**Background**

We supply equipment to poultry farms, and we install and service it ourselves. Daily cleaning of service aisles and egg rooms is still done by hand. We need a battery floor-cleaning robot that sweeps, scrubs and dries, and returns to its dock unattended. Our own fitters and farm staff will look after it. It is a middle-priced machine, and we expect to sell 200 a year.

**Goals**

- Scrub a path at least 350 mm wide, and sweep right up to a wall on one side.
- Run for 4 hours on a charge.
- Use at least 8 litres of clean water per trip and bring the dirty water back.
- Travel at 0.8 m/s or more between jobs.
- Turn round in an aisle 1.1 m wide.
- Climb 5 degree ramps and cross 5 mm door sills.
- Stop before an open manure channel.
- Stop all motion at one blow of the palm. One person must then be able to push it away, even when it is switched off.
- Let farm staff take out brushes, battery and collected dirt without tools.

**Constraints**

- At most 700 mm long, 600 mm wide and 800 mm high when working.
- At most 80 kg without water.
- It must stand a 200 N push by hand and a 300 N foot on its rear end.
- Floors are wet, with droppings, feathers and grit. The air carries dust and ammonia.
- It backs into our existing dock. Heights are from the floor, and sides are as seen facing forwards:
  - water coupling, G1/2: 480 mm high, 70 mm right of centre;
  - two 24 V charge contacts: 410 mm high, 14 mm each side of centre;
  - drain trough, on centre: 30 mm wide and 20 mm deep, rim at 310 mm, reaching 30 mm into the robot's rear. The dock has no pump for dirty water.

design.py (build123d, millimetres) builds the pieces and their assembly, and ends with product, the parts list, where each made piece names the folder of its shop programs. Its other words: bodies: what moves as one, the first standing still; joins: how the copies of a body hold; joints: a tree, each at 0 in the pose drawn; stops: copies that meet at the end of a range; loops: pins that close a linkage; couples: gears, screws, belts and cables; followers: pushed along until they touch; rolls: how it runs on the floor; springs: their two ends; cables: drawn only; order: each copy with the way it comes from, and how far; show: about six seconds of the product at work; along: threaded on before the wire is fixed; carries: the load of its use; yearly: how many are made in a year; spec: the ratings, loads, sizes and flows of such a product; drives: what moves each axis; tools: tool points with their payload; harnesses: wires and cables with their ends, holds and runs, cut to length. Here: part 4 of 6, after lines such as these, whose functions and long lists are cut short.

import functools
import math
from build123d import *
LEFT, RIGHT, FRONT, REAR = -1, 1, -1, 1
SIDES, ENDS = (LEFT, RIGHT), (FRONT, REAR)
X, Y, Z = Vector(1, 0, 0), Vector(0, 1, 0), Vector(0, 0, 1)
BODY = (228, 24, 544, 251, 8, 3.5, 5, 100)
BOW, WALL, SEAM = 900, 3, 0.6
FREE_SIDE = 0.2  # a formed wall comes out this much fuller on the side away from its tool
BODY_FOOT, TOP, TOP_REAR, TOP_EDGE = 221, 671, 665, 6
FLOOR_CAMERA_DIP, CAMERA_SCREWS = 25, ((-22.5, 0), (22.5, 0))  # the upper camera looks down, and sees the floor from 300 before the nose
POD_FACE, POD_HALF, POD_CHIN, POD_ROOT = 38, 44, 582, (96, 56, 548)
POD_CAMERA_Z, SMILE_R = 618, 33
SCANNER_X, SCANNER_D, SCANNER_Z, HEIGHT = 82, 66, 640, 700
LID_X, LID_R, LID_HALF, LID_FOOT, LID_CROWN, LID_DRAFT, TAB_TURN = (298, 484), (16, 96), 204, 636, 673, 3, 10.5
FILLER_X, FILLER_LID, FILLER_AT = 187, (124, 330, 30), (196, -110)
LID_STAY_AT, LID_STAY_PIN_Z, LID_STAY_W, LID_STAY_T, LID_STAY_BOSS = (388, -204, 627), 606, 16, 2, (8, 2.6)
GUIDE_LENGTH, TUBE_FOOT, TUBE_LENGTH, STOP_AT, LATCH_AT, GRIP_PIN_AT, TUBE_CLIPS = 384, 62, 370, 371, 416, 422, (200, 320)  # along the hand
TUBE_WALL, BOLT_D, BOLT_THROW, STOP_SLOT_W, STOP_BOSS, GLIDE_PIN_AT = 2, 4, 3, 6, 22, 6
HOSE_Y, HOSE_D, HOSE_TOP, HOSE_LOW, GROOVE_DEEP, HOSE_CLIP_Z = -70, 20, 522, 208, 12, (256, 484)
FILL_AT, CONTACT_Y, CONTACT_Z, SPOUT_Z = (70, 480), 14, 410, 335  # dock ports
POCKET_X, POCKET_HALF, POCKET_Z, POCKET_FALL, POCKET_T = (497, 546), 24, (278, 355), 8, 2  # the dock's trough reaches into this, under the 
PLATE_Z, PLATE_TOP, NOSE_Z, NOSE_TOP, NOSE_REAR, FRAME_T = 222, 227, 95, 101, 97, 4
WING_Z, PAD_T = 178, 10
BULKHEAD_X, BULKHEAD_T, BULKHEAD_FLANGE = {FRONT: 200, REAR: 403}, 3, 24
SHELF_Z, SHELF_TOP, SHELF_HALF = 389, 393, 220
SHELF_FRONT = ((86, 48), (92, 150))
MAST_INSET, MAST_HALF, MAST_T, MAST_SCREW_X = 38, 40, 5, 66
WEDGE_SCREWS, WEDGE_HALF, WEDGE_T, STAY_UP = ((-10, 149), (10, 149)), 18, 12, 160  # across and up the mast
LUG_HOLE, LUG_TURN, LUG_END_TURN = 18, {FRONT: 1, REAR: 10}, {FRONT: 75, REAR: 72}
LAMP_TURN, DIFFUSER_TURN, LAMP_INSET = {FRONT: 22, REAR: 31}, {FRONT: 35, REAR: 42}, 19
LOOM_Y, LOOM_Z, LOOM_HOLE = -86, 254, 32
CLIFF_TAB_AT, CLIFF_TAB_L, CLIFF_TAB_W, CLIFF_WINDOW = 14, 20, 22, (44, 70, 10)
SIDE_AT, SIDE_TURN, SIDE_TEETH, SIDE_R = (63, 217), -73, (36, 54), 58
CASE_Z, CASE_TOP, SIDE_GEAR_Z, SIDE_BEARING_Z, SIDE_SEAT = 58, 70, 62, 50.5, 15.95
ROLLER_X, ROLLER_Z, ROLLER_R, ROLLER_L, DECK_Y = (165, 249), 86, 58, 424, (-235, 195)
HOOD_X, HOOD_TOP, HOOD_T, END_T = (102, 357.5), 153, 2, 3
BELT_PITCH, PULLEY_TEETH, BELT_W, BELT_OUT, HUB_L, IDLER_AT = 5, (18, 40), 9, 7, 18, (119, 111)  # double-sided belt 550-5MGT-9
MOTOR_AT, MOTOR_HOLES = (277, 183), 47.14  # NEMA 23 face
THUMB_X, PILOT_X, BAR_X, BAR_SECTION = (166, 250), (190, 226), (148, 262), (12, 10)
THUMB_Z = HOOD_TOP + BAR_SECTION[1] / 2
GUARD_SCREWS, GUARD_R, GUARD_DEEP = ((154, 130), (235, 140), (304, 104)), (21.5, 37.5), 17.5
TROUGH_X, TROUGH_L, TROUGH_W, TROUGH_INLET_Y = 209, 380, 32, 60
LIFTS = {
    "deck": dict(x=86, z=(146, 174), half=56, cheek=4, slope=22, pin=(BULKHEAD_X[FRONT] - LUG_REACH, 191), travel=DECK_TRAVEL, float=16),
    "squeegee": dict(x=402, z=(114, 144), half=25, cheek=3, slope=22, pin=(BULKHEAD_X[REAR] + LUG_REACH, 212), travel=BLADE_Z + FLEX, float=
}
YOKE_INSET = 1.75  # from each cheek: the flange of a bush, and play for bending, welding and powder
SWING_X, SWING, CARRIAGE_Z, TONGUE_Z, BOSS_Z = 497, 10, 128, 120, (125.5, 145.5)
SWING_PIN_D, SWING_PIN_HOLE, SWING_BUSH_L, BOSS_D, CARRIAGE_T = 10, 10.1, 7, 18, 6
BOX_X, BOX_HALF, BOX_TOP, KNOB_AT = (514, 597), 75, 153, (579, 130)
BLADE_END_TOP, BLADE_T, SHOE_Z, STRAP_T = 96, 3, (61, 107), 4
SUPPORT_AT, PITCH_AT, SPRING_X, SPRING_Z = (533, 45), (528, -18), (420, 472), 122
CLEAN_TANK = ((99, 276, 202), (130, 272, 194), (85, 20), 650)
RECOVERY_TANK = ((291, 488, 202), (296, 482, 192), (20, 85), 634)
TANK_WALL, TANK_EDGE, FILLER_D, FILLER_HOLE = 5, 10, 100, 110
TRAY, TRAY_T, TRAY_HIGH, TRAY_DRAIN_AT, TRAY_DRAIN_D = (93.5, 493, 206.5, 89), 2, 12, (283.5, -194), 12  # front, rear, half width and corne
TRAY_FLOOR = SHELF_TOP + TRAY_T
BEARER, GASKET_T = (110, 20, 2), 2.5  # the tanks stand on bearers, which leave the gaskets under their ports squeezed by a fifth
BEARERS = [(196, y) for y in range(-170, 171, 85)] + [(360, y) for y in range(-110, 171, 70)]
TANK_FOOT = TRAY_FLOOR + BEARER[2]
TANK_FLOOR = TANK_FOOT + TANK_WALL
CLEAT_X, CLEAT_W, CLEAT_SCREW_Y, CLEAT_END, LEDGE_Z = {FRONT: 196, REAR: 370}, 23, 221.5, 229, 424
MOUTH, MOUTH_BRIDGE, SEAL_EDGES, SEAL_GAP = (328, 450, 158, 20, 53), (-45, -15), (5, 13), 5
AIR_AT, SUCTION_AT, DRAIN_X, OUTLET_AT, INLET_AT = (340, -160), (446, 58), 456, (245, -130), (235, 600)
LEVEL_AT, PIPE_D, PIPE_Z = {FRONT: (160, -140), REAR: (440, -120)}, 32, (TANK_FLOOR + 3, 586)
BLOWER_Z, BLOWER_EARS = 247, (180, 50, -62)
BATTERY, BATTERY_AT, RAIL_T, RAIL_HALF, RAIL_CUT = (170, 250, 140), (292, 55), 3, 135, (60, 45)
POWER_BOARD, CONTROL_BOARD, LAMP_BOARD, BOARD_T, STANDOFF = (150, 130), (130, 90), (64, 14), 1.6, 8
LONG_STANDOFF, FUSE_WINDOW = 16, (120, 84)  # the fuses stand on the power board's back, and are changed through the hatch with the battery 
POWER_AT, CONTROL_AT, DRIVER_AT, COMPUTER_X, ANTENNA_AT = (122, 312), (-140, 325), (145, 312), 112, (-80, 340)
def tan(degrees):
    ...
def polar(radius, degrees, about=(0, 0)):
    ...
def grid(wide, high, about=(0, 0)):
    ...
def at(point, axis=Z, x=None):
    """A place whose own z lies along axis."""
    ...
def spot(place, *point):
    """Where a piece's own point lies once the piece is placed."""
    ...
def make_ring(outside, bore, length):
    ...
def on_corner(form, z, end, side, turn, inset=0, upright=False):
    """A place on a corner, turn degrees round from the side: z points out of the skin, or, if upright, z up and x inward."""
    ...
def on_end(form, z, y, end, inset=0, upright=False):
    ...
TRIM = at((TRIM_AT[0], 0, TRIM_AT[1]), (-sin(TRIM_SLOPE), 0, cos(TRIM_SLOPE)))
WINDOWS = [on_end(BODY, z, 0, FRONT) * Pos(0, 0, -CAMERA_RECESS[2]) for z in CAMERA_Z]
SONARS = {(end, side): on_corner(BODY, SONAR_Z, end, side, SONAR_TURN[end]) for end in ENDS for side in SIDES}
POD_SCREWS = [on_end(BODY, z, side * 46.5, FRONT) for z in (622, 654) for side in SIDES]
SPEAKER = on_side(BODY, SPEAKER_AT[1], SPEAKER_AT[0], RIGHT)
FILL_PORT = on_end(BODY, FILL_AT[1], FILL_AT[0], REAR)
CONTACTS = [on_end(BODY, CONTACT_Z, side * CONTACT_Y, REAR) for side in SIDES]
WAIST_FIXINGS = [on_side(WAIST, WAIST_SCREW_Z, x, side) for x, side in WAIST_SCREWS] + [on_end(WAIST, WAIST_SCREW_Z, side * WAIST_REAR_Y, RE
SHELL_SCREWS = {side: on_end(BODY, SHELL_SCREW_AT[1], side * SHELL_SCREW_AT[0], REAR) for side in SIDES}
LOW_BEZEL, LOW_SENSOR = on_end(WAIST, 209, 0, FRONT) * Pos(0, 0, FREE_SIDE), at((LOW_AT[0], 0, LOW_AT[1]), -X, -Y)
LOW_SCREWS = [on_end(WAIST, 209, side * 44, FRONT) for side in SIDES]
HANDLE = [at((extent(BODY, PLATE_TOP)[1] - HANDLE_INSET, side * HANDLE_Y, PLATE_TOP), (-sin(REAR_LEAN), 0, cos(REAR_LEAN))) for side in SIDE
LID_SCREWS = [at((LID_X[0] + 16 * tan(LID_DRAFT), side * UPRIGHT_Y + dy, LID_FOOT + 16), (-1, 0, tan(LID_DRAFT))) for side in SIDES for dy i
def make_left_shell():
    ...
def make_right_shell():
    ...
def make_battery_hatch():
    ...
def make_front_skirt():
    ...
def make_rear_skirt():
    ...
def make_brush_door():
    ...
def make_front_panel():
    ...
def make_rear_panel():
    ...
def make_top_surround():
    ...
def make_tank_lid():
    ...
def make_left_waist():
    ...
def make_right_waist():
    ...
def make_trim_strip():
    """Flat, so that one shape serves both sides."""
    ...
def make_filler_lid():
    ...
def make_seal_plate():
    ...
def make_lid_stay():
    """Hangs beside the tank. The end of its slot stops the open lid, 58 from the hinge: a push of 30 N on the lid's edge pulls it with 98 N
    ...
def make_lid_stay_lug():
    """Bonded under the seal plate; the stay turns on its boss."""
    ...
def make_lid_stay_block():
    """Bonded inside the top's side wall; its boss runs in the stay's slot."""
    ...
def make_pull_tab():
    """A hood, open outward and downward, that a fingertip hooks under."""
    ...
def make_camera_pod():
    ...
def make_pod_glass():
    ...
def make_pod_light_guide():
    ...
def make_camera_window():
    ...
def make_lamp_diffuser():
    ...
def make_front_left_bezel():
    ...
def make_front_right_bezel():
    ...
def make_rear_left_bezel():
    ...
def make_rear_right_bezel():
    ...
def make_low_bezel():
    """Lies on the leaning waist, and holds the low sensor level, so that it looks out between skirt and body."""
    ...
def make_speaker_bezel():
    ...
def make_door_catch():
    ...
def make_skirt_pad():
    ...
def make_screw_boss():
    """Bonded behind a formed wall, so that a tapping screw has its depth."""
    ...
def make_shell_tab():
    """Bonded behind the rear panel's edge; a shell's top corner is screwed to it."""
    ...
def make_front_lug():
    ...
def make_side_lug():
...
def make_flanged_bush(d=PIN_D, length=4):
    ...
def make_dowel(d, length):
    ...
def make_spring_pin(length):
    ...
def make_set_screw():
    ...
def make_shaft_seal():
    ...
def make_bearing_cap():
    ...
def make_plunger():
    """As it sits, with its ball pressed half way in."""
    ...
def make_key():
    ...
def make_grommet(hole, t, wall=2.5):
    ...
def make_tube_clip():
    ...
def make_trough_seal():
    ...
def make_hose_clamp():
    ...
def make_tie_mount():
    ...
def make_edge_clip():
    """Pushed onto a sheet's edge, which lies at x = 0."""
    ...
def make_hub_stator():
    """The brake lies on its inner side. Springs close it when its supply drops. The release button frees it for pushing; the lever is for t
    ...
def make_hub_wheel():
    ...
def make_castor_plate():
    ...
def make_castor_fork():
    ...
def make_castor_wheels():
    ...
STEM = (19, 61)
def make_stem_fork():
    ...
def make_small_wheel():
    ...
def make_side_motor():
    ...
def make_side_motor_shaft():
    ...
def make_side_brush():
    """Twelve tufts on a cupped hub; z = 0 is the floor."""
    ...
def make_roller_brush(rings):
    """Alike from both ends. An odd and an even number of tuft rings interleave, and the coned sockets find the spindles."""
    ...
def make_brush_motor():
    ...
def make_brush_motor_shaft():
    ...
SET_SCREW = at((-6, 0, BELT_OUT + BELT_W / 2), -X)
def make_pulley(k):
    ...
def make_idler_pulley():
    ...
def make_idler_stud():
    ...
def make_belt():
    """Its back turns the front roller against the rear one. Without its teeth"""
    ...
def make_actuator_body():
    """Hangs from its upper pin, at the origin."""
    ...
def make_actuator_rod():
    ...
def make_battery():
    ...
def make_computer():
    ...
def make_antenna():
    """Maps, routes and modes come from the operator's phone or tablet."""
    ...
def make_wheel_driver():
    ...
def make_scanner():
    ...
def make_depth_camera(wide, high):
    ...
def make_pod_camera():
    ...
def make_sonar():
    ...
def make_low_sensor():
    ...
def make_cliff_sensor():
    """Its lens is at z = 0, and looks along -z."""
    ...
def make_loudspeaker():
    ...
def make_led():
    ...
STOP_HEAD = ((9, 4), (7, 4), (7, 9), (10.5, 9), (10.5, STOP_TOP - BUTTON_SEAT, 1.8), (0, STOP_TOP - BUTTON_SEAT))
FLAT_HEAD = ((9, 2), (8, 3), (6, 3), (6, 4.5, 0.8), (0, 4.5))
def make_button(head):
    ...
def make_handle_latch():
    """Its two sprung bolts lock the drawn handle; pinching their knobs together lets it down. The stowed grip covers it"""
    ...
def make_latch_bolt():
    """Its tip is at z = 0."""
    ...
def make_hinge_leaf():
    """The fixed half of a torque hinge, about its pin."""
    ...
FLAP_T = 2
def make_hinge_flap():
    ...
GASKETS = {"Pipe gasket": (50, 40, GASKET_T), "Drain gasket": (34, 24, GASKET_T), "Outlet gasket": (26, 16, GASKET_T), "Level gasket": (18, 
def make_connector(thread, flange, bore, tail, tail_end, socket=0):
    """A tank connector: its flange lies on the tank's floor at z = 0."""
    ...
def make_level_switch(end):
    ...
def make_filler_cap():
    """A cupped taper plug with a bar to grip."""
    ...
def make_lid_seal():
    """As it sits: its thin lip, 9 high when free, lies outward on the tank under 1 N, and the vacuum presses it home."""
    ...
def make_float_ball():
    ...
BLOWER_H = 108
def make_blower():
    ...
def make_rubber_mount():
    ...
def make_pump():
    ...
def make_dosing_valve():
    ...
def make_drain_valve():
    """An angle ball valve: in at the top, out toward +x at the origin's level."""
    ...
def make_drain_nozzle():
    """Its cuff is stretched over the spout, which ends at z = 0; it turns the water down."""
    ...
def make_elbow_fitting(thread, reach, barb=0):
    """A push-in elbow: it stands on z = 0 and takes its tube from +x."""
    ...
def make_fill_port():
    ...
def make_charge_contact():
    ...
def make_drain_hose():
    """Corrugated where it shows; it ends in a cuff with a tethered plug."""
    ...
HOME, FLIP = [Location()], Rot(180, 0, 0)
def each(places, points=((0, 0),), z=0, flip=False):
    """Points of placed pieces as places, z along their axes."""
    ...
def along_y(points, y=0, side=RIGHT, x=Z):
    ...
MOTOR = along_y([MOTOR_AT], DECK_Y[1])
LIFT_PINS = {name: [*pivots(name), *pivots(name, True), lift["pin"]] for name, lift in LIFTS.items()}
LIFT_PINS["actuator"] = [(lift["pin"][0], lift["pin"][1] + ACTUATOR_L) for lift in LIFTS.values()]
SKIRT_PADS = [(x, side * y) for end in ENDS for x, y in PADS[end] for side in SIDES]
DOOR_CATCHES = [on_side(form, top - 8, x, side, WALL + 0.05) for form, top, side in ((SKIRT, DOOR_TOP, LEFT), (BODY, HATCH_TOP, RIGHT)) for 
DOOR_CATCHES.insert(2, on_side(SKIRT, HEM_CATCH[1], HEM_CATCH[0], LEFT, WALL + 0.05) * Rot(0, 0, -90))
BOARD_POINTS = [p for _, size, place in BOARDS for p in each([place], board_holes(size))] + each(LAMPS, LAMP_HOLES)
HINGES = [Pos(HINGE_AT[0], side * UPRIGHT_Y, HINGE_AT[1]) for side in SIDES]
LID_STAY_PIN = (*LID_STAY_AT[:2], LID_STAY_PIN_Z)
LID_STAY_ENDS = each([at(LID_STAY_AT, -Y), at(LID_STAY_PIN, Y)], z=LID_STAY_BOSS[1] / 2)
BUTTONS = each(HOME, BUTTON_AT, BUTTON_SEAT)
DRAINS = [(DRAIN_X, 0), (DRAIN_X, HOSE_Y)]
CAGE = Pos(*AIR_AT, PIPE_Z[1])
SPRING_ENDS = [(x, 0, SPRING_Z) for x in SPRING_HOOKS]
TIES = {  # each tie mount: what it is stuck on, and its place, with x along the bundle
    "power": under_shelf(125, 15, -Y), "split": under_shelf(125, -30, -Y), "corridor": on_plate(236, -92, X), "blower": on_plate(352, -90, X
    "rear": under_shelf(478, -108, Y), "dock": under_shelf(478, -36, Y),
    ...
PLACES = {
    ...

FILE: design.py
    "Debris bin": [BIN],
    "Bin screw": each([BIN * place for place in BIN_SCREWS], z=-BIN_WALL, flip=True),
    "Bar screw": each(HOME, BAR_SCREWS, HOOD_TOP - HOOD_T, True),
    "Clinch nut": each(HOME, SHELF_SCREWS[FRONT] + SHELF_SCREWS[REAR], SHELF_Z - BULKHEAD_T, True)
    + [along_y([KNOB_AT], side * (BOX_HALF - BOX_T), -side)[0] for side in SIDES],
    "Water trough": [TROUGH],
    "Trough seal": [TROUGH],
    "Trough screw": each([TROUGH], TROUGH_SCREWS, -HOOD_T, True),
    "Trough elbow": [TROUGH * at((0, TROUGH_INLET_Y, 12), Z, (0.3, -1, 0))],
    "Bearing housing": HOUSINGS,
    "Housing screw": each(HOUSINGS, HOUSING_SCREWS, -END_T, True),
    "Roller bearing outer": [place * Pos(0, 0, z) for place in HOUSINGS for z in (0, 8)],
    "Roller bearing inner": [place * Pos(0, 0, z) for place in HOUSINGS for z in (0, 8)],
    "Drive spindle": HOUSINGS[:2],
    "Idler spindle": HOUSINGS[2:],
    "Roller plunger": each(HOUSINGS[2:], z=SPINDLE_NOSE["idler"]),
    "Key": each(HOUSINGS[:2], z=KEY_AT),
    "Roller pulley": each(HOUSINGS[:2], flip=True),
    "Shaft seal": each(HOUSINGS, z=SEAL_BORE[0][1]),
    "Bearing cap": each(HOUSINGS[2:], z=-END_T, flip=True),
    "Spindle washer": each(HOUSINGS[:2], z=-HUB_L, flip=True) + each(HOUSINGS[2:], flip=True),
    "Spindle screw": each(HOUSINGS[:2], z=-HUB_L - 1.2, flip=True) + each(HOUSINGS[2:], z=-1.2, flip=True),
    "Roller brush": each(HOUSINGS[:1], z=DECK_Y[1] - DECK_MIDDLE),
    "Rear roller brush": each(HOUSINGS[1:2], z=DECK_Y[1] - DECK_MIDDLE),
    "Brush motor": MOTOR,
    "Brush motor shaft": MOTOR,
    "Brush motor screw": each(MOTOR, grid(MOTOR_HOLES, MOTOR_HOLES), END_T),
    "Motor pulley": MOTOR,
    "Pulley screw": each([MOTOR[0] * SET_SCREW], z=5),
    **dict.fromkeys(("Idler stud", "Idler pulley"), along_y([IDLER_AT], DECK_Y[1])),
    "Idler nut": along_y([IDLER_AT], DECK_Y[1], LEFT),
    "Belt": [Pos(0, DECK_Y[1] + BELT_OUT)],
    "Belt guard": [Pos(0, DECK_Y[1] + END_T)],
    "Guard screw": along_y(GUARD_SCREWS, DECK_Y[1] + END_T + 5),
    "Pilot pin": along_y([(x, THUMB_Z) for x in PILOT_X], DECK_Y[0] - END_T),
    "Thumb screw": [*along_y([(x, THUMB_Z) for x in THUMB_X], DECK_Y[0] - END_T, LEFT), *(along_y([KNOB_AT], side * HANGER_HALF, side)[0] for side in SIDES), Pos(*BATTERY_STOP_AT, PLATE_TOP + 2)],

    **{f"{name.title()} yoke": [Pos(x, 0, z) * Rot(0, -lift["slope"], 0) for x, z in pivots(name)] for name, lift in LIFTS.items()},
    **{f"{name.title()} pin": along_y(points) for name, points in LIFT_PINS.items()},
    "Yoke bush": [along_y([p], side * (lift["half"] - YOKE_INSET), side)[0] for name, lift in LIFTS.items() for ends in zip(pivots(name), pivots(name, True)) for p in ends for side in SIDES],
    "Pin clip": [along_y([p], side * PIN_GRIP[name], side, -Z if name == "actuator" else Z)[0] for name, points in LIFT_PINS.items() for p in points for side in SIDES],
    "Actuator lug": [Pos(x, side * 10.5, z) * Rot(0, 0, turn) for (x, z), turn in zip(LIFT_PINS["actuator"], (0, 180)) for side in SIDES],
    "Actuator body": [Pos(x, 0, z) * Rot(0, 0, turn) for (x, z), turn in zip(LIFT_PINS["actuator"], (0, 0))],
    "Actuator rod": [Pos(lift["pin"][0], 0, lift["pin"][1]) for lift in LIFTS.values()],

    "Swing boss": [Pos(SWING_X, 0, BOSS_Z[0])],
    "Swing bush": [Pos(SWING_X, 0, BOSS_Z[0]) * FLIP, Pos(SWING_X, 0, BOSS_Z[1])],
    "Swing pin": [Pos(SWING_X, 0, TONGUES[0])],
    "Swing clip": [Pos(SWING_X, 0, TONGUES[0] + SWING_GRIP)],
    "Spring post": [Pos(SPRING_X[0], 0, SPRING_Z - SPRING_D / 2 - 3) * FLIP],
    "Spring post nut": [Pos(SPRING_X[0], 0, CARRIAGE_Z + CARRIAGE_T)],
    "Pitch screw": each(HOME, [PITCH_AT], SHOE_Z[1] + 3 + 2.8, True),
    "Pitch nut": each(HOME, [PITCH_AT], TONGUES[0], True),
    "Centring spring": [at(SPRING_ENDS[0], X)],
    "Hanger screw": each(HOME, HANGER_SCREWS, SHOE_Z[1] + 3),
    "Suction elbow": [ELBOW_AT],
    "Elbow screw": each(HOME, ELBOW_SCREWS, SHOE_Z[1] + 7),
    "Rear strap screw": each(REAR_SCREWS, z=BLADE_T + STRAP_T - 0.12),

    "Front strap screw": each(FRONT_SCREWS, z=BLADE_T + 1.51),

    "Bulkhead screw": each(HOME, BULKHEAD_SCREWS[FRONT] + BULKHEAD_SCREWS[REAR], PLATE_TOP + BULKHEAD_T),
    "Loom grommet": [on_bulkhead(end, (LOOM_Y, LOOM_Z), -BULKHEAD_T) for end in ENDS],
    "Plate grommet": each(HOME, PLATE_WAYS, PLATE_Z),
    "Long standoff": each(BOARD_POINTS[:6], z=-LONG_STANDOFF),
    "Standoff": each(BOARD_POINTS[6:], z=-STANDOFF),
    "Board screw": each(BOARD_POINTS, z=BOARD_T),
    "Power board": [BOARDS[0][2]],
    "Control board": [place for *_, place in BOARDS[1:]],
    "Lamp board": LAMPS,
    "Lamp diffuser": [on_corner(BODY, BODY[0], end, side, DIFFUSER_TURN[end], upright=True) * Pos(0, 0, PLATE_Z - 3 - BODY[0]) for end in ENDS for side in SIDES],
    "Computer": [Pos(COMPUTER_X, 0, PLATE_TOP)],
    "Computer screw": each([Pos(COMPUTER_X, 0)], COMPUTER_FEET, PLATE_TOP + 2),
    "Antenna": [on_end(BODY, ANTENNA_AT[1], ANTENNA_AT[0], FRONT, WALL + 0.1)],
    "Wheel driver": [DRIVER],
    "Driver screw": each([DRIVER], DRIVER_FEET, 3),
    "Battery": [Pos(*BATTERY_AT, PLATE_TOP + RAIL_T)],
    "Battery latch": [Pos(BATTERY_AT[0], 0)],
    "Pump": [Pos(*OUTLET_AT, PLATE_TOP)],
    "Pump screw": each([Pos(*OUTLET_AT)], PUMP_FEET, PLATE_TOP + 4),
    "Blower mount": each([Pos(*AIR_AT)], BLOWER_MOUNTS, PLATE_TOP),
    "Blower": [Pos(*AIR_AT, BLOWER_Z)],
    "Blower screw": each([Pos(*AIR_AT)], BLOWER_MOUNTS, BLOWER_Z + 4),
    "Blower sleeve": [Pos(*AIR_AT, BLOWER_Z + BLOWER_H - 14)],

    "Shelf screw": each(HOME, SHELF_SCREWS[FRONT] + SHELF_SCREWS[REAR], SHELF_TOP),
    "Tank cleat": CLEATS,
    "Cleat screw": each(CLEATS, [(0, CLEAT_SCREW_Y)], SHELF_TOP + 3),
    "Tray drain": each(HOME, [TRAY_DRAIN_AT], TRAY_FLOOR, True),
    "Tank bearer": each(HOME, BEARERS, TRAY_FLOOR),
    **{f"{name} gasket": each(HOME, ports, (TRAY_FLOOR + TANK_FOOT - GASKET_T) / 2) for name, ports in (("Pipe", [AIR_AT, SUCTION_AT]), ("Drain", DRAINS), ("Outlet", [OUTLET_AT]), ("Level", LEVEL_AT.values()))},
    "Upright gasket": each(HOME, UPRIGHTS, TRAY_FLOOR - 0.1),
    "Upright": each(HOME, UPRIGHTS, SHELF_TOP),
    "Upright screw": each(HOME, UPRIGHTS, SHELF_Z, True),
    "Mast screw": each(HOME, MAST_SCREWS, SHELF_Z, True),
    "Laser scanner": [Pos(SCANNER_X, 0, SCANNER_Z)],
    "Depth camera": [DEPTH_CAMERA],
    "Floor camera": [MAST * WEDGE_SEAT],
    "Camera wedge": [MAST],
    "Wedge screw": each([MAST], WEDGE_SCREWS, WEDGE_T),
    "Sensor screw": each([Pos(SCANNER_X, 0)], SCANNER_SCREWS, SCANNER_Z - MAST_T, True) + each([DEPTH_CAMERA], CAMERA_SCREWS, -MAST_T, True) + each([MAST * WEDGE_SEAT], CAMERA_SCREWS, -3, True),
    "Panel stay": [MAST],
    "Stay screw": [MAST * at((side * (WEDGE_HALF + 2.1), STAY_UP, WEDGE_T / 2), X * side) for side in SIDES],
    "Edge clip": [at(a + (b - a) / 3, Z, (b - a).cross(Z) * side) for side in SIDES for a, b in [[Vector(x, side * y, (SHELF_Z + SHELF_TOP) / 2) for x, y in SHELF_FRONT]]],
    "Tube clip": [place * at((0, 0, up), Z, (BOW, place.position.Y, 0)) for place in HANDLE for up in TUBE_CLIPS],
    "Air connector": [Pos(*AIR_AT, TANK_FLOOR)],
    "Suction connector": [Pos(*SUCTION_AT, TANK_FLOOR)],
    "Pipe connector nut": each(HOME, [AIR_AT, SUCTION_AT], SHELF_TOP, True),
    "Drain connector": each(HOME, DRAINS, TANK_FLOOR),
    "Drain connector nut": each(HOME, DRAINS, SHELF_TOP, True),
    "Outlet strainer": [Pos(*OUTLET_AT, TANK_FLOOR)],
    "Strainer nut": each(HOME, [OUTLET_AT], SHELF_TOP, True),
    "Dosing valve": [Pos(*OUTLET_AT, TANK_FLOOR - 31)],
    "Drain valve": [Pos(DRAIN_X, 0, SPOUT_Z)],
    "Hose clamp": [Pos(DRAIN_X, HOSE_Y, 369)],
    "Drain spout": [at((SPOUT_X[0], 0, SPOUT_Z), X)],
    "Spout grommet": [at((POCKET_X[0], 0, SPOUT_Z), X)],
    "Drain nozzle": [at((SPOUT_X[1], 0, SPOUT_Z), X, -Z)],
    "Clean level switch": [Pos(*LEVEL_AT[FRONT], TANK_FLOOR)],
    "Recovery level switch": [Pos(*LEVEL_AT[REAR], TANK_FLOOR)],
    "Level switch nut": each(HOME, LEVEL_AT.values(), SHELF_TOP, True),
    "Standpipe": each(HOME, [AIR_AT, SUCTION_AT], PIPE_Z[0]),
    "Float cage": [CAGE],
    "Float ball": [CAGE * Pos(0, CAGE_Y, CAGE_PIN_Z + 1.5 + FLOAT_D / 2)],
    "Cage pin": [CAGE * at((-22.5, CAGE_Y, CAGE_PIN_Z), X)],
    "Inlet elbow": [Pos(*SUCTION_AT, PIPE_Z[1])],
    "Tank inlet": [TANK_INLET],
    "Filler grommet": [Pos(*FILLER_AT, CLEAN_TANK[3] - TANK_WALL)],
    **dict.fromkeys(("Filler neck", "Filler cap"), [Pos(*FILLER_AT, NECK_TOP)]),

    "Handle tube": [place * at((0, 0, TUBE_FOOT), Z, X * side) for place, side in zip(HANDLE, SIDES)],
    "Glide pin": [place * at((-8, 0, TUBE_FOOT + GLIDE_PIN_AT), X) for place in HANDLE],
    "Tube glide": each(HANDLE, z=TUBE_FOOT),
    "Grip pin": [place * at((-11, 0, GRIP_PIN_AT), X) for place in HANDLE],
    "Handle latch": [LATCH],
    "Latch bolt": BOLTS,
    "Latch screw": each([LATCH], LATCH_SCREWS, 8),
    **dict.fromkeys(("Console insert", "Console screw"), [place * at((0, side * STOP_BOSS, STOP_AT), Y * side) for place, side in zip(HANDLE, SIDES)]),
    "Stop button": BUTTONS[:1],
    "Start button": BUTTONS[1:2],
    "Release button": BUTTONS[2:],
    "Button nut": each(BUTTONS, z=-WALL, flip=True),

    "Side lug": SIDE_LUGS,
    "Front lug": END_LUGS[FRONT] + SKIRT_LUGS,
    "Rear lug": END_LUGS[REAR],
    "Lug screw": each(SIDE_LUGS + END_LUGS[FRONT] + END_LUGS[REAR], [(LUG_HOLE, 0)], PLATE_Z - PLATE_TOP, True) + each(SKIRT_LUGS, [(LUG_HOLE, 0)], NOSE_Z - NOSE_TOP, True),
    "Trim strip": [TRIM * FLIP, TRIM],
    "Ultrasonic sensor": each(SONARS.values(), z=-9),
    "Speaker bezel": [SPEAKER],
    "Loudspeaker": each([SPEAKER], z=-6),
    "Camera window": each(WINDOWS, z=FREE_SIDE),
    "Pod glass": [at((POD_FACE - 2, 0, POD_CAMERA_Z), X)],
    "Pod light guide": [at((POD_FACE - 3, 0, POD_CAMERA_Z), X)],
    "Pod camera": [at((POD_FACE + 2.5, 0, POD_CAMERA_Z), -X)],
    "Pod lamp": [at((POD_FACE + 9, 0, POD_CAMERA_Z + 9 - SMILE_R), -X)],
    "Pod screw": each(POD_SCREWS, z=-WALL, flip=True),
    "Fill port": each([FILL_PORT], z=FREE_SIDE),
    "Fill port nut": each([FILL_PORT], z=-WALL - 0.13, flip=True),
    "Charge contact": each(CONTACTS, z=FREE_SIDE),
    "Contact nut": [nut for z in (0.02, 5.6) for nut in each(CONTACTS, z=-WALL - z, flip=True)],
    "Hose clip": [on_end(BODY, z, HOSE_Y, REAR) * Rot(0, 0, turn) for z in HOSE_CLIP_Z for turn in (0, 180)],
    "Waist washer": each(WAIST_FIXINGS, z=FREE_SIDE),
    "Waist screw": each(WAIST_FIXINGS, z=FREE_SIDE + 1),
    "Shell tab": [place * Pos(0, 0, -WALL - 6.25) * Rot(0, 0, 90 + 90 * side) for side, place in SHELL_SCREWS.items()],
    "Shell screw": each(SHELL_SCREWS.values(), z=FREE_SIDE),
    "Low bezel": [LOW_BEZEL],
    "Low sensor": [LOW_SENSOR],
    "Cliff tab": each(CLIFF_SENSORS, z=CLIFF_TAB_AT),
    "Cliff sensor": CLIFF_SENSORS,
    "Cliff sensor nut": each(CLIFF_SENSORS, z=CLIFF_TAB_AT + FRAME_T) + each(CLIFF_SENSORS, z=CLIFF_TAB_AT, flip=True),
    "Low sensor screw": each(LOW_SCREWS, z=4 + FREE_SIDE),
    "Screw boss": each(LID_SCREWS + LOW_SCREWS, z=-WALL - 0.1, flip=True),
    "Skirt pad": each(HOME, SKIRT_PADS, WING_Z + FRAME_T),
    "Skirt screw": each(HOME, SKIRT_PADS, WING_Z, True),
    "Door catch": [place * Pos(0, 0, -6 - 0.35 * (k in (0, 2))) for k, place in enumerate(DOOR_CATCHES)],  # two lie across a curve
    "Catch magnet": each(DOOR_CATCHES, z=-6),
    "Corner magnet": each(DOOR_CATCHES[:1], z=-3),  # smaller, as it enters its catch askew
    "Door magnet": [*each(DOOR_CATCHES[1:], z=-3), STOP_MAGNET],
    "Filler lid": [Pos(FILLER_X, 0, TOP - WALL)],
    "Seal plate": [Pos(0, 0, RECOVERY_TANK[3] + SEAL_GAP)],
    "Lid seal": [Pos(0, 0, RECOVERY_TANK[3])],
    "Pull tab": [Pos(LID_X[1] - LID_R[1], side * (LID_HALF - LID_R[1]), LID_FOOT) * Rot(0, 0, -side * TAB_TURN) * at((0, side * (LID_R[1] + FREE_SIDE), 0), (0, side, tan(LID_DRAFT)), X * -side) for side in SIDES],
    "Hinge leaf": HINGES,
    "Hinge flap": HINGES,
    "Flap screw": each(LID_SCREWS, z=FLAP_T + FREE_SIDE),
    "Hinge washer": each(HOME, UPRIGHTS, TOP_REAR + 1.5),
    "Hinge screw": each(HOME, UPRIGHTS, TOP_REAR + 2.7),
    **dict.fromkeys(("Lid stay", "Lid stay lug"), [Pos(*LID_STAY_AT)]),
    "Lid stay block": [Pos(*LID_STAY_PIN)],
    "Lid stay washer": LID_STAY_ENDS,
    "Lid stay screw": each(LID_STAY_ENDS, z=1),
    "Tie mount": [place for _, place in TIES.values()],
}


def placed(name, piece):
    """Every copy of a piece; one that isn't listed above stands once, on the datum."""
    return [place * piece for place in PLACES.get(name, HOME)]


if __name__ == "__main__":
    assembly = Compound(children=[
        *placed("Main plate", make_main_plate()),  # Main plate
        *placed("Nose plate", make_nose_plate()),  # Nose plate
        *placed("Keel", make_keel()),  # Keel
        *placed("Keel brace", make_keel_brace()),  # Keel brace
        *placed("Axle beam", make_axle_beam()),  # Axle beam
        *placed("Wing", make_wing()),  # Wing
        *placed("Waist tab", make_waist_tab()),  # Waist tab
        *placed("Cliff tab", make_cliff_tab()),  # Cliff tab
        *placed("Pivot post", make_pivot_post()),  # Pivot post
        *placed("Battery rail", make_battery_rail()),  # Battery rail
        *placed("Battery buffer", make_battery_buffer()),  # Battery buffer
        *placed("Guide tube", make_guide_tube()),  # Guide tube
        *placed("Carriage floor", make_carriage_floor()),  # Carriage floor
        *placed("Carriage cheek", make_carriage_cheek()),  # Carriage cheek
        *placed("Swing boss", make_swing_boss()),  # Swing boss
        *placed("Swing tongue", make_swing_tongue()),  # Swing tongue
        *placed("Upper tongue", make_upper_tongue()),  # Upper tongue
        *placed("Swing web", make_swing_web()),  # Swing web
        *placed("Swing box", make_swing_box()),  # Swing box
        *placed("Squeegee hanger", make_squeegee_hanger()),  # Squeegee hanger
        *placed("Squeegee yoke", make_squeegee_yoke()),  # Squeegee yoke
        *placed("Deck yoke", make_deck_yoke()),  # Deck yoke
        *placed("Gear case lid", make_gear_case_lid()),  # Gear case lid
        *placed("Front bulkhead", make_front_bulkhead()),  # Front bulkhead
        *placed("Rear bulkhead", make_rear_bulkhead()),  # Rear bulkhead
        *placed("Actuator lug", make_actuator_lug()),  # Actuator lug
        *placed("Tank shelf", make_tank_shelf()),  # Tank shelf
        *placed("Tank cleat", make_tank_cleat()),  # Tank cleat
        *placed("Sensor mast", make_sensor_mast()),  # Sensor mast
        *placed("Panel stay", make_panel_stay()),  # Panel stay
        *placed("Battery latch", make_battery_latch()),  # Battery latch
        *placed("Side lug", make_side_lug()),  # Side lug
        *placed("Front lug", make_front_lug()),  # Front lug
        *placed("Rear lug", make_rear_lug()),  # Rear lug
        *placed("Deck hood", make_deck_hood()),  # Deck hood
        *placed("Drive plate", make_drive_plate()),  # Drive plate
        *placed("Idler plate", make_idler_plate()),  # Idler plate
        *placed("Idler bar", make_idler_bar()),  # Idler bar
        *placed("Deck tower", make_deck_tower()),  # Deck tower
        *placed("Bin cradle", make_bin_cradle()),  # Bin cradle
        *placed("Swing pin", make_swing_pin()),  # Swing pin
        *placed("Front strap", make_front_strap()),  # Front strap
        *placed("Lid stay", make_lid_stay()),  # Lid stay
        *placed("Drive spindle", make_drive_spindle()),  # Drive spindle
        *placed("Idler spindle", make_idler_spindle()),  # Idler spindle
        *placed("Side spindle", make_side_spindle()),  # Side spindle
        *placed("Deck pin", make_deck_pin()),  # Deck pin
        *placed("Squeegee pin", make_squeegee_pin()),  # Squeegee pin
        *placed("Actuator pin", make_actuator_pin()),  # Actuator pin
        *placed("Axle clamp", make_axle_clamp()),  # Axle clamp
        *placed("Bearing housing", make_bearing_housing()),  # Bearing housing
        *placed("Upright", make_upright()),  # Upright
        *placed("Handle tube", make_handle_tube()),  # Handle tube
        *placed("Squeegee shoe", make_squeegee_shoe()),  # Squeegee shoe
        *placed("Rear strap", make_rear_strap()),  # Rear strap
        *placed("Charge contact", make_charge_contact()),  # Charge contact
        *placed("Centring spring", make_centring_spring()),  # Centring spring
        *placed("Water trough", make_water_trough()),  # Water trough
        *placed("Tube glide", make_tube_glide()),  # Tube glide
        *placed("Side gear", make_side_gear()),  # Side gear
        *placed("Side pinion", make_side_pinion()),  # Side pinion
        *placed("Left shell", make_left_shell()),  # Left shell
        *placed("Right shell", make_right_shell()),  # Right shell
        *placed("Battery hatch", make_battery_hatch()),  # Battery hatch
        *placed("Front skirt", make_front_skirt()),  # Front skirt
        *placed("Rear skirt", make_rear_skirt()),  # Rear skirt
        *placed("Brush door", make_brush_door()),  # Brush door
        *placed("Left waist", make_left_waist()),  # Left waist
        *placed("Right waist", make_right_waist()),  # Right waist
        *placed("Rear panel", make_rear_panel()),  # Rear panel
        *placed("Front panel", make_front_panel()),  # Front panel
        *placed("Top surround", make_top_surround()),  # Top surround
        *placed("Tank lid", make_tank_lid()),  # Tank lid
        *placed("Filler lid", make_filler_lid()),  # Filler lid
        *placed("Seal plate", make_seal_plate()),  # Seal plate
        *placed("Door catch", make_door_catch()),  # Door catch
        *placed("Skirt pad", make_skirt_pad()),  # Skirt pad
        *placed("Screw boss", make_screw_boss()),  # Screw boss
        *placed("Shell tab", make_shell_tab()),  # Shell tab
        *placed("Trim strip", make_trim_strip()),  # Trim strip
        *placed("Camera pod", make_camera_pod()),  # Camera pod
        *placed("Camera wedge", make_camera_wedge()),  # Camera wedge
        *placed("Console", make_console()),  # Console
        *placed("Handle grip", make_handle_grip()),  # Handle grip
        *placed("Pull tab", make_pull_tab()),  # Pull tab
        *placed("Lid stay lug", make_lid_stay_lug()),  # Lid stay lug
        *placed("Lid stay block", make_lid_stay_block()),  # Lid stay block
        *placed("Hose clip", make_hose_clip()),  # Hose clip
        *placed("Gear case", make_gear_case()),  # Gear case
        *placed("Belt guard", make_belt_guard()),  # Belt guard
        *placed("Bin grip", make_bin_grip()),  # Bin grip
        *placed("Suction elbow", make_suction_elbow()),  # Suction elbow
        *placed("Inlet elbow", make_inlet_elbow()),  # Inlet elbow
        *placed("Float cage", make_float_cage()),  # Float cage
        *placed("Filler neck", make_filler_neck()),  # Filler neck
        *placed("Strainer basket", make_strainer_basket()),  # Strainer basket
        *placed("Front left bezel", make_front_left_bezel()),  # Front left bezel
        *placed("Front right bezel", make_front_right_bezel()),  # Front right bezel
        *placed("Rear left bezel", make_rear_left_bezel()),  # Rear left bezel
        *placed("Rear right bezel", make_rear_right_bezel()),  # Rear right bezel
        *placed("Speaker bezel", make_speaker_bezel()),  # Speaker bezel
        *placed("Low bezel", make_low_bezel()),  # Low bezel
        *placed("Clean tank", make_clean_tank()),  # Clean tank
        *placed("Recovery tank", make_recovery_tank()),  # Recovery tank
        *placed("Drip tray", make_drip_tray()),  # Drip tray
        *placed("Tank bearer", make_tank_bearer()),  # Tank bearer
        *placed("Debris bin", make_debris_bin()),  # Debris bin
        *placed("Standpipe", make_standpipe()),  # Standpipe
        *placed("Drain spout", make_drain_spout()),  # Drain spout
        *placed("Drain pocket", make_drain_pocket()),  # Drain pocket
        *placed("Tray drain", make_tray_drain()),  # Tray drain
        *placed("Pod glass", make_pod_glass()),  # Pod glass
        *placed("Camera window", make_camera_window()),  # Camera window
        *placed("Pod light guide", make_pod_light_guide()),  # Pod light guide
        *placed("Lamp diffuser", make_lamp_diffuser()),  # Lamp diffuser
        *placed("Rear blade", make_rear_blade()),  # Rear blade
        *placed("Front blade", make_front_blade()),  # Front blade
        *placed("Power board", make_power_board()),  # Power board
        *placed("Control board", make_control_board()),  # Control board
        *placed("Lamp board", make_lamp_board()),  # Lamp board
        *placed("Hub motor stator", make_hub_stator()),  # Hub motor stator
        *placed("Drive wheel", make_hub_wheel()),  # Drive wheel
        *placed("Castor plate", make_castor_plate()),  # Castor plate
        *placed("Castor fork", make_castor_fork()),  # Castor fork
        *placed("Castor wheels", make_castor_wheels()),  # Castor wheels
        *placed("Stem fork", make_stem_fork()),  # Stem fork
        *placed("Small wheel", make_small_wheel()),  # Small wheel
        *placed("Side motor", make_side_motor()),  # Side motor
        *placed("Side motor shaft", make_side_motor_shaft()),  # Side motor shaft
        *placed("Case spacer", make_ring(8, 4.3, NOSE_Z - CASE_TOP - 3)),  # Case spacer
        *placed("Side brush", make_side_brush()),  # Side brush
        *placed("Trough elbow", make_elbow_fitting(6, 6)),  # Trough elbow
        *placed("Key", make_key()),  # Key
        *placed("Roller plunger", make_plunger()),  # Roller plunger
        *placed("Roller pulley", make_pulley(1)),  # Roller pulley
        *placed("Motor pulley", make_pulley(0)),  # Motor pulley
        *placed("Idler stud", make_idler_stud()),  # Idler stud
        *placed("Idler pulley", make_idler_pulley()),  # Idler pulley
        *placed("Belt", make_belt()),  # Belt
        *placed("Shaft seal", make_shaft_seal()),  # Shaft seal
        *placed("Bearing cap", make_bearing_cap()),  # Bearing cap
        *placed("Spindle washer", make_ring(15, 5.3, 1.2)),  # Spindle washer
        *placed("Roller brush", make_roller_brush(29)),  # Roller brush
        *placed("Rear roller brush", make_roller_brush(28)),  # Rear roller brush
        *placed("Brush motor", make_brush_motor()),  # Brush motor
        *placed("Brush motor shaft", make_brush_motor_shaft()),  # Brush motor shaft
        *placed("Thumb screw", make_thumb_screw()),  # Thumb screw
        *placed("Yoke bush", make_flanged_bush()),  # Yoke bush
        *placed("Swing bush", make_flanged_bush(SWING_PIN_D, SWING_BUSH_L)),  # Swing bush
        *placed("Actuator body", make_actuator_body()),  # Actuator body
        *placed("Actuator rod", make_actuator_rod()),  # Actuator rod
        *placed("Loom grommet", make_grommet(LOOM_HOLE, BULKHEAD_T)),  # Loom grommet
        *placed("Plate grommet", make_grommet(20, PLATE_TOP - PLATE_Z)),  # Plate grommet
        *placed("Computer", make_computer()),  # Computer
        *placed("Antenna", make_antenna()),  # Antenna
        *placed("Wheel driver", make_wheel_driver()),  # Wheel driver
        *placed("Battery", make_battery()),  # Battery
        *placed("Pump", make_pump()),  # Pump
        *placed("Blower", make_blower()),  # Blower
        *placed("Blower mount", make_rubber_mount()),  # Blower mount
        *placed("Blower sleeve", make_ring(41, 35, 32)),  # Blower sleeve
        *placed("Laser scanner", make_scanner()),  # Laser scanner
        *placed("Depth camera", make_depth_camera(90, 25)),  # Depth camera
        *placed("Floor camera", make_depth_camera(80, 20)),  # Floor camera
        *placed("Pod camera", make_pod_camera()),  # Pod camera
        *placed("Ultrasonic sensor", make_sonar()),  # Ultrasonic sensor
        *placed("Low sensor", make_low_sensor()),  # Low sensor
        *placed("Cliff sensor", make_cliff_sensor()),  # Cliff sensor
        *placed("Cliff sensor nut", make_nut(12, 17, 4)),  # Cliff sensor nut
        *placed("Loudspeaker", make_loudspeaker()),  # Loudspeaker
        *placed("Air connector", make_connector(40, 50, 28, 36, 42, PIPE_D + 0.1)),  # Air connector
        *placed("Suction connector", make_connector(40, 50, 22, 26, 42, PIPE_D + 0.1)),  # Suction connector
        *placed("Pipe connector nut", make_nut(40, 48, 8)),  # Pipe connector nut
        *placed("Drain connector", make_connector(24, 34, 15, 20, 37)),  # Drain connector
        *placed("Drain connector nut", make_nut(24, 30, 7)),  # Drain connector nut
        *placed("Outlet strainer", make_connector(16, 26, 7, 13, 31)),  # Outlet strainer
        *placed("Strainer nut", make_nut(16, 22, 6)),  # Strainer nut
        *placed("Dosing valve", make_dosing_valve()),  # Dosing valve
        *placed("Drain valve", make_drain_valve()),  # Drain valve
        *placed("Spout grommet", make_grommet(SPOUT_HOLE, POCKET_T, 3)),  # Spout grommet
        *placed("Drain nozzle", make_drain_nozzle()),  # Drain nozzle
        *placed("Clean level switch", make_level_switch(FRONT)),  # Clean level switch
        *placed("Recovery level switch", make_level_switch(REAR)),  # Recovery level switch
        *placed("Level switch nut", make_nut(10, 14, 5)),  # Level switch nut
        *placed("Pipe gasket", make_ring(*GASKETS["Pipe gasket"])),  # Pipe gasket
        *placed("Drain gasket", make_ring(*GASKETS["Drain gasket"])),  # Drain gasket
        *placed("Outlet gasket", make_ring(*GASKETS["Outlet gasket"])),  # Outlet gasket
        *placed("Level gasket", make_ring(*GASKETS["Level gasket"])),  # Level gasket
        *placed("Upright gasket", make_ring(*GASKETS["Upright gasket"])),  # Upright gasket
        *placed("Float ball", make_float_ball()),  # Float ball
        *placed("Tank inlet", make_elbow_fitting(11.9, 9, 0.6)),  # Tank inlet
        *placed("Filler cap", make_filler_cap()),  # Filler cap
        *placed("Filler grommet", make_grommet(FILLER_HOLE, TANK_WALL)),  # Filler grommet
        *placed("Lid seal", make_lid_seal()),  # Lid seal
        *placed("Fill port", make_fill_port()),  # Fill port

        *placed("Fill port nut", make_nut(21, 26, 6)),  # Fill port nut
        *placed("Drain hose", make_drain_hose()),  # Drain hose
        *placed("Handle latch", make_handle_latch()),  # Handle latch
        *placed("Latch bolt", make_latch_bolt()),  # Latch bolt
        *placed("Stop button", make_button(STOP_HEAD)),  # Stop button
        *placed("Start button", make_button(FLAT_HEAD)),  # Start button
        *placed("Release button", make_button(FLAT_HEAD)),  # Release button
        *placed("Button nut", make_nut(16, 19, 3)),  # Button nut
        *placed("Hinge leaf", make_hinge_leaf()),  # Hinge leaf
        *placed("Hinge flap", make_hinge_flap()),  # Hinge flap
        *placed("Tie mount", make_tie_mount()),  # Tie mount
        *placed("Cage pin", make_spring_pin(45)),  # Cage pin
        *placed("Grip pin", make_spring_pin(24)),  # Grip pin
        *placed("Glide pin", make_spring_pin(16)),  # Glide pin
        *placed("Tube clip", make_tube_clip()),  # Tube clip
        *placed("Trough seal", make_trough_seal()),  # Trough seal
        *placed("Hose clamp", make_hose_clamp()),  # Hose clamp
        *placed("Hinge washer", make_ring(15, 5.3, 1.2)),  # Hinge washer
        *placed("Waist washer", make_ring(12, 4.3, 1)),  # Waist washer
        *placed("Lid stay washer", make_ring(12, 4.3, 1)),  # Lid stay washer
        *placed("Edge clip", make_edge_clip()),  # Edge clip
        *placed("Axle screw", make_cap_screw(8, 35)),  # Axle screw
        *placed("Axle nut", make_nut(8, 13, 6.8, 2.4)),  # Axle nut
        *placed("Castor screw", make_button_screw(6, 10)),  # Castor screw
        *placed("Stem nut", make_nut(8, 13, 4)),  # Stem nut
        *placed("Side motor screw", make_sunk_screw(3, 8)),  # Side motor screw
        *placed("Side bearing outer", make_bearing_ring(16, 10.5, 5)),  # Side bearing outer
        *placed("Side bearing inner", make_bearing_ring(8, 10.4, 5)),  # Side bearing inner
        *placed("Case screw", make_cap_screw(4, 45)),  # Case screw
        *placed("Side brush screw", make_hand_screw()),  # Side brush screw
        *placed("Clinch nut", make_clinch_nut()),  # Clinch nut
        *placed("Trough screw", make_tapping_screw(3.9, 13)),  # Trough screw
        *placed("Housing screw", make_button_screw(4, 8)),  # Housing screw
        *placed("Roller bearing outer", make_bearing_ring(28, 17, 8)),  # Roller bearing outer
        *placed("Roller bearing inner", make_bearing_ring(12, 16.9, 8)),  # Roller bearing inner
        *placed("Spindle screw", make_button_screw(5, 8)),  # Spindle screw
        *placed("Brush motor screw", make_button_screw(4, 10)),  # Brush motor screw
        *placed("Guard screw", make_button_screw(3, 8)),  # Guard screw
        *placed("Pulley screw", make_set_screw()),  # Pulley screw
        *placed("Pinion screw", make_set_screw()),  # Pinion screw
        *placed("Idler nut", make_nut(6, 10, 5.2)),  # Idler nut
        *placed("Bar screw", make_button_screw(4, 10)),  # Bar screw
        *placed("Bin screw", make_tapping_screw(2.9, 9.5)),  # Bin screw
        *placed("Pilot pin", make_dowel(4, 10)),  # Pilot pin
        *placed("Pin clip", make_e_clip()),  # Pin clip
        *placed("Swing clip", make_e_clip(SWING_GROOVE[0], 1)),  # Swing clip
        *placed("Spring post", make_button_screw(4, 25)),  # Spring post
        *placed("Spring post nut", make_nut(4, 7, 3.2)),  # Spring post nut
        *placed("Hanger screw", make_button_screw(5, 10)),  # Hanger screw
        *placed("Elbow screw", make_button_screw(4, 14)),  # Elbow screw
        *placed("Rear strap screw", make_sunk_screw(4, 12)),  # Rear strap screw
        *placed("Front strap screw", make_button_screw(4, 10)),  # Front strap screw
        *placed("Bulkhead screw", make_button_screw(5, 8)),  # Bulkhead screw
        *placed("Standoff", make_ring(4.2, 3, STANDOFF)),  # Standoff
        *placed("Long standoff", make_ring(4.2, 3, LONG_STANDOFF)),  # Long standoff
        *placed("Board screw", make_button_screw(3, 6)),  # Board screw
        *placed("Computer screw", make_button_screw(4, 6)),  # Computer screw
        *placed("Driver screw", make_button_screw(3, 6)),  # Driver screw
        *placed("Pump screw", make_button_screw(4, 8)),  # Pump screw
        *placed("Blower screw", make_button_screw(5, 10)),  # Blower screw
        *placed("Shelf screw", make_button_screw(5, 10)),  # Shelf screw
        *placed("Cleat screw", make_button_screw(5, 8)),  # Cleat screw
        *placed("Upright screw", make_button_screw(5, 14)),  # Upright screw
        *placed("Mast screw", make_button_screw(5, 10)),  # Mast screw
        *placed("Sensor screw", make_button_screw(3, 8)),  # Sensor screw
        *placed("Stay screw", make_tapping_screw(3.9, 13)),  # Stay screw
        *placed("Wedge screw", make_button_screw(4, 16)),  # Wedge screw
        *placed("Pitch screw", make_hex_screw(12)),  # Pitch screw
        *placed("Pitch nut", make_nut(4, 7, 3.2)),  # Pitch nut
        *placed("Console insert", make_insert(5, 10)),  # Console insert
        *placed("Console screw", make_button_screw(5, 16)),  # Console screw
        *placed("Latch screw", make_tapping_screw(2.9, 16)),  # Latch screw
        *placed("Lug screw", make_button_screw(4, 10)),  # Lug screw
        *placed("Pod lamp", make_led()),  # Pod lamp
        *placed("Pod screw", make_tapping_screw(2.9, 9.5)),  # Pod screw
        *placed("Contact nut", make_nut(5, 8, 4.7)),  # Contact nut
        *placed("Waist screw", make_button_screw(4, 10)),  # Waist screw
        *placed("Shell screw", make_tapping_screw(2.9, 9.5)),  # Shell screw
        *placed("Low sensor screw", make_tapping_screw(2.9, 13)),  # Low sensor screw
        *placed("Skirt screw", make_tapping_screw(3.9, 13)),  # Skirt screw
        *placed("Catch magnet", make_dowel(10, 3)),  # Catch magnet
        *placed("Door magnet", make_dowel(10, 3)),  # Door magnet
        *placed("Corner magnet", make_dowel(8, 3)),  # Corner magnet
        *placed("Flap screw", make_tapping_screw(2.9, 9.5)),  # Flap screw
        *placed("Hinge screw", make_button_screw(5, 14)),  # Hinge screw
        *placed("Lid stay screw", make_tapping_screw(3.9, 9.5)),  # Lid stay screw
    ])


# ---------------------------------------------------------------- Product: pieces

def made(material, finish, names):
    return {name: {"folder": name.lower().replace(" ", "_"), "material": material, "finish": finish} for name in names.split(", ")}


def unit(name, finish, grams, threads=None, **words):
    return {"bought": name, "finish": finish, "grams": grams, **({"threads": threads} if threads else {}), **words}


def standard(name, finish="stainless steel"):
    return {"bought": name, "material": "stainless steel 304", "finish": finish}


def thread(d, pitch, start, end, centres=((0, 0),), male=True):
    return [{"male": male, "d": d, "pitch": pitch, "from": [*c, start], "to": [*c, end]} for c in centres]


def tapped(d, pitch, start, end, centres=((0, 0),)):
    return thread(d, pitch, start, end, centres, False)


STEEL, STRONG_STEEL, CHAMPAGNE, BLACK, FRAME_BLACK = "mild steel S235", "structural steel S355", "#d5bfb5 paint", "#303032 plastic", "#262628 paint"
HUB_MOTOR = "brushless hub servo motor 130 x 42 with PU tyre, 24 V 100 W, 5 N m, 12 N m peak, Hall sensors, 1024 line encoder, spring-applied 24 V brake of 6 N m with hand release"
CASTOR = "twin wheel swivel castor 75, sealed, powder coated, 80 kg"
STEM_CASTOR = "rigid castor 28 with M8 stem"
SIDE_MOTOR = "DC gear motor 37 mm, 24 V 15 W, 14:1, 225 rpm"
BRUSH_MOTOR = "brushless gear motor NEMA 23 with driver, 24 V 150 W, 3000 rpm, planetary 5.18:1"
ACTUATOR = "self-locking linear actuator 24 V 20 W, 400 N, stroke 60, with adjustable end switches"
BUSH = "flanged polymer plain bearing 8 x 10 x 4"
ROLLER_BEARING = "sealed stainless ball bearing S6001-2RS, 12 x 28 x 8"
SIDE_BEARING = "sealed stainless ball bearing S688-2RS, 8 x 16 x 5"
IDLER = "toothed idler 18-5MGT-9 on sealed stainless bearings, with M6 stud"
ROLLER = f"roller brush {2 * ROLLER_R} x {ROLLER_L}, {{}} rings of nylon tufts on a PP core, 19 mm hexagon sockets"
PINCH_LATCH = "pinch latch with two spring bolts of 4 mm"
HINGE = "torque hinge 30 mm, stainless, 0.6 N m"

PIECES = {
    **made(STRONG_STEEL, FRAME_BLACK, "Main plate"),
    **made(STEEL, FRAME_BLACK, "Nose plate, Keel, Axle beam, Wing, Waist tab, Cliff tab, Pivot post, Battery rail, Battery buffer, Guide tube, Carriage floor, "
           "Carriage cheek, Swing boss, Swing tongue, Upper tongue, Swing web, Swing box, Squeegee hanger, Squeegee yoke, Deck yoke, Gear case lid"),
    **made(STEEL, FRAME_BLACK, "Front bulkhead, Rear bulkhead, Actuator lug, Tank shelf, Tank cleat, Sensor mast, Panel stay, Battery latch, Side lug, Front lug, Rear lug"),
    **made("stainless steel 304", FRAME_BLACK, "Deck hood, Drive plate, Idler plate, Deck tower, Bin cradle"),
    **made("stainless steel 304", "stainless steel", "Front strap, Idler bar, Lid stay"),
    **made("stainless steel 303", "stainless steel", "Drive spindle, Idler spindle, Side spindle, Deck pin, Squeegee pin, Actuator pin, Swing pin"),
    **made("aluminium 6061-T6", "aluminium", "Axle clamp, Bearing housing, Upright, Handle tube"),
    **made("aluminium A356", FRAME_BLACK, "Squeegee shoe"),
    **made("aluminium 5052-H32", FRAME_BLACK, "Rear strap"),
    **made("stainless steel 303", "stainless steel", "Charge contact"),
    **made("stainless steel 304", "stainless steel", "Centring spring"),
    **made("acetal (POM)", "white plastic", "Water trough, Tube glide"),
    **made("stainless steel 303", "stainless steel", "Side gear, Side pinion"),
    **made("ABS", CHAMPAGNE, "Left shell, Right shell, Battery hatch, Front skirt, Rear skirt, Brush door, Left waist, Right waist, Rear panel"),
    **made("ABS", "#8f8a88 paint", "Front panel"),
    **made("ABS", BLACK, "Top surround, Tank lid, Filler lid, Seal plate, Drip tray, Tank bearer, Door catch, Skirt pad, Screw boss, Shell tab"),
    **made("ABS", "#e6e6e8 paint", "Trim strip"),
    **made("PA12", BLACK, "Camera pod, Camera wedge, Low bezel, Console, Handle grip, Pull tab, Hose clip, Gear case, Belt guard, Bin grip, Suction elbow, Inlet elbow, Float cage, Filler neck, Strainer basket, "
           "Lid stay lug, Lid stay block, Drain pocket"),
    **made("PA12", CHAMPAGNE, "Front left bezel, Front right bezel, Rear left bezel, Rear right bezel, Speaker bezel"),
    **made("HDPE", "#dfe8ee plastic", "Clean tank"),
    **made("HDPE", "#4a4d52 plastic", "Recovery tank"),
    **made("HDPE", BLACK, "Debris bin"),
    **made("PVC", "grey plastic", "Standpipe, Drain spout, Tray drain"),
    **made("acrylic", "#101012 plastic", "Pod glass"),
    **made("acrylic", "clear", "Camera window"),
    **made("acrylic", "#f2a23c plastic", "Pod light guide, Lamp diffuser"),
    **made("rubber NR", "#b96c70 rubber", "Rear blade, Front blade"),
    **made("FR4", "green", "Power board, Control board, Lamp board"),
    **made(STRONG_STEEL, FRAME_BLACK, "Keel brace"),
    "Hub motor stator": unit(HUB_MOTOR, "steel", 1600),
    "Drive wheel": unit(HUB_MOTOR, FRAME_BLACK, 1400),
    "Castor plate": unit(CASTOR, FRAME_BLACK, 190),
    "Castor fork": unit(CASTOR, FRAME_BLACK, 220),
    "Castor wheels": unit(CASTOR, BLACK, 240),
    "Stem fork": unit(STEM_CASTOR, FRAME_BLACK, 40, thread(8, 1.25, *STEM)),
    "Small wheel": unit(STEM_CASTOR, BLACK, 12),
    "Side motor": unit(SIDE_MOTOR, "steel", 270, tapped(3, 0.5, 0, 7, [polar(15.5, SIDE_TURN + 120 * k) for k in range(3)])),
    "Side motor shaft": unit(SIDE_MOTOR, "steel", 5),
    "Case spacer": unit("spacer sleeve 8 x 4.3 x 22", "stainless steel", 6),
    "Side brush": unit("side brush 115, twelve nylon tufts, 8 mm D bore", BLACK, 55),
    "Trough elbow": unit("push-in swivel elbow M6, tube 6", BLACK, 8, thread(6, 1, 0, -6)),
    "Key": unit(f"parallel key DIN 6885 A 4 x 4 x {KEY_L}", "stainless steel", 1.7),
    "Roller plunger": unit("press-in ball plunger 12 x 16, stainless, stroke 4, 18 to 35 N", "stainless steel", 8, material="stainless steel 304"),
    "Roller pulley": unit("toothed pulley 40-5MGT-9, bore 12 with keyway", "aluminium", 95),
    "Motor pulley": unit("toothed pulley 18-5MGT-9, bore 12 with keyway and M3 set screw hole", "aluminium", 16, [{"male": False, "d": 3, "pitch": 0.5, "from": SET_SCREW.position, "to": spot(SET_SCREW, 0, 0, 6)}]),
    "Idler stud": unit(IDLER, "stainless steel", 12, thread(6, 1, 2, -8)),
    "Idler pulley": unit(IDLER, "aluminium", 18),
    "Belt": unit("double-sided toothed belt 550-5MGT-9", "black rubber", 24, material="rubber CR"),
    "Shaft seal": unit("radial lip seal 16 x 24 x 3", "black rubber", 1.3, material="rubber NBR"),
    "Bearing cap": unit("domed blanking plug 24", "black rubber", 1.5, material="rubber NBR"),
    "Spindle washer": unit("washer DIN 9021 M5", "stainless steel", 1.5),
    "Roller brush": unit(ROLLER.format(29), BLACK, 750),
    "Rear roller brush": unit(ROLLER.format(28), BLACK, 740),
    "Brush motor": unit(BRUSH_MOTOR, "dark grey paint", 1900, tapped(4, 0.7, 0, -10, grid(MOTOR_HOLES, MOTOR_HOLES))),
    "Brush motor shaft": unit(BRUSH_MOTOR, "steel", 40),
    "Thumb screw": unit("knurled thumb screw M5 x 8, stainless", "blackened steel", 6, thread(5, 0.8, 0, -8), material="stainless steel 304"),
    "Yoke bush": unit(BUSH, "grey plastic", 0.3, material="PA6"),
    "Swing bush": unit("flanged polymer plain bearing 10 x 12 x 7", "grey plastic", 0.5, material="PA6"),
    "Actuator body": unit(ACTUATOR, "aluminium", 620),
    "Actuator rod": unit(ACTUATOR, "chrome", 110),
    "Loom grommet": unit("cable grommet 32 x 3", "black rubber", 3, material="rubber EPDM"),
    "Plate grommet": unit("cable grommet 20 x 5", "black rubber", 2, material="rubber EPDM"),
    "Computer": unit("fanless navigation computer 12 V 20 W with inertial sensor, Wi-Fi and Bluetooth, PoE port, USB, terminated CAN, six 24 V inputs, two open-collector outputs and audio", "#3a4a63 paint", 650),
    "Antenna": unit("self-adhesive Wi-Fi antenna 2.4 and 5 GHz, 70 x 16, with coax lead and SMA plug", BLACK, 8),
    "Wheel driver": unit("dual hub servo driver 24 V 2 x 15 A peak, with two brake outputs and a 24 V release input that feeds them while the drive is off, terminated CAN", "dark grey paint", 420),
    "Battery": unit("LiFePO4 battery pack 25.6 V 52 Ah with XT60 socket, and a protection BMS that reports charge, current and temperature over CAN", "#2f5d9e plastic", 11000),
    "Pump": unit("diaphragm dosing pump 24 V 10 W, 1 l/min, push-in ports", "grey plastic", 320),
    "Blower": unit("brushless bypass vacuum blower 24 V 200 W, 16 kPa, with driver", "aluminium", 1200),
    "Blower mount": unit("rubber mount 15 x 20, M5 male and female", "black rubber", 9, thread(5, 0.8, 0, -5) + tapped(5, 0.8, 20, 12)),
    "Blower sleeve": unit("silicone hose 35 x 3, 32 long", "#2d6fc2 rubber", 14, material="silicone"),
    "Laser scanner": unit("3D laser scanner 7 W, power over Ethernet", "#1c1c1e plastic", 270, tapped(3, 0.5, 0, 7, SCANNER_SCREWS)),
    "Depth camera": unit("stereo depth camera 90 x 25 x 25, USB-C, 5 V 2 W", "#1c1c1e plastic", 75, tapped(3, 0.5, 0, 7, CAMERA_SCREWS)),
    "Floor camera": unit("stereo depth camera 80 x 20 x 20, USB-C, 5 V 2 W", "#1c1c1e plastic", 50, tapped(3, 0.5, 0, 7, CAMERA_SCREWS)),
    "Pod camera": unit("USB camera module 5 V 1 W, with an LED output limited to 20 mA", "#30384a plastic", 18),
    "Ultrasonic sensor": unit("sealed twin ultrasonic sensor 5 V 0.1 W, trigger and echo at 3.3 V", BLACK, 20),
    "Low sensor": unit("line laser obstacle sensor 5 V 1 W, serial output", BLACK, 35),
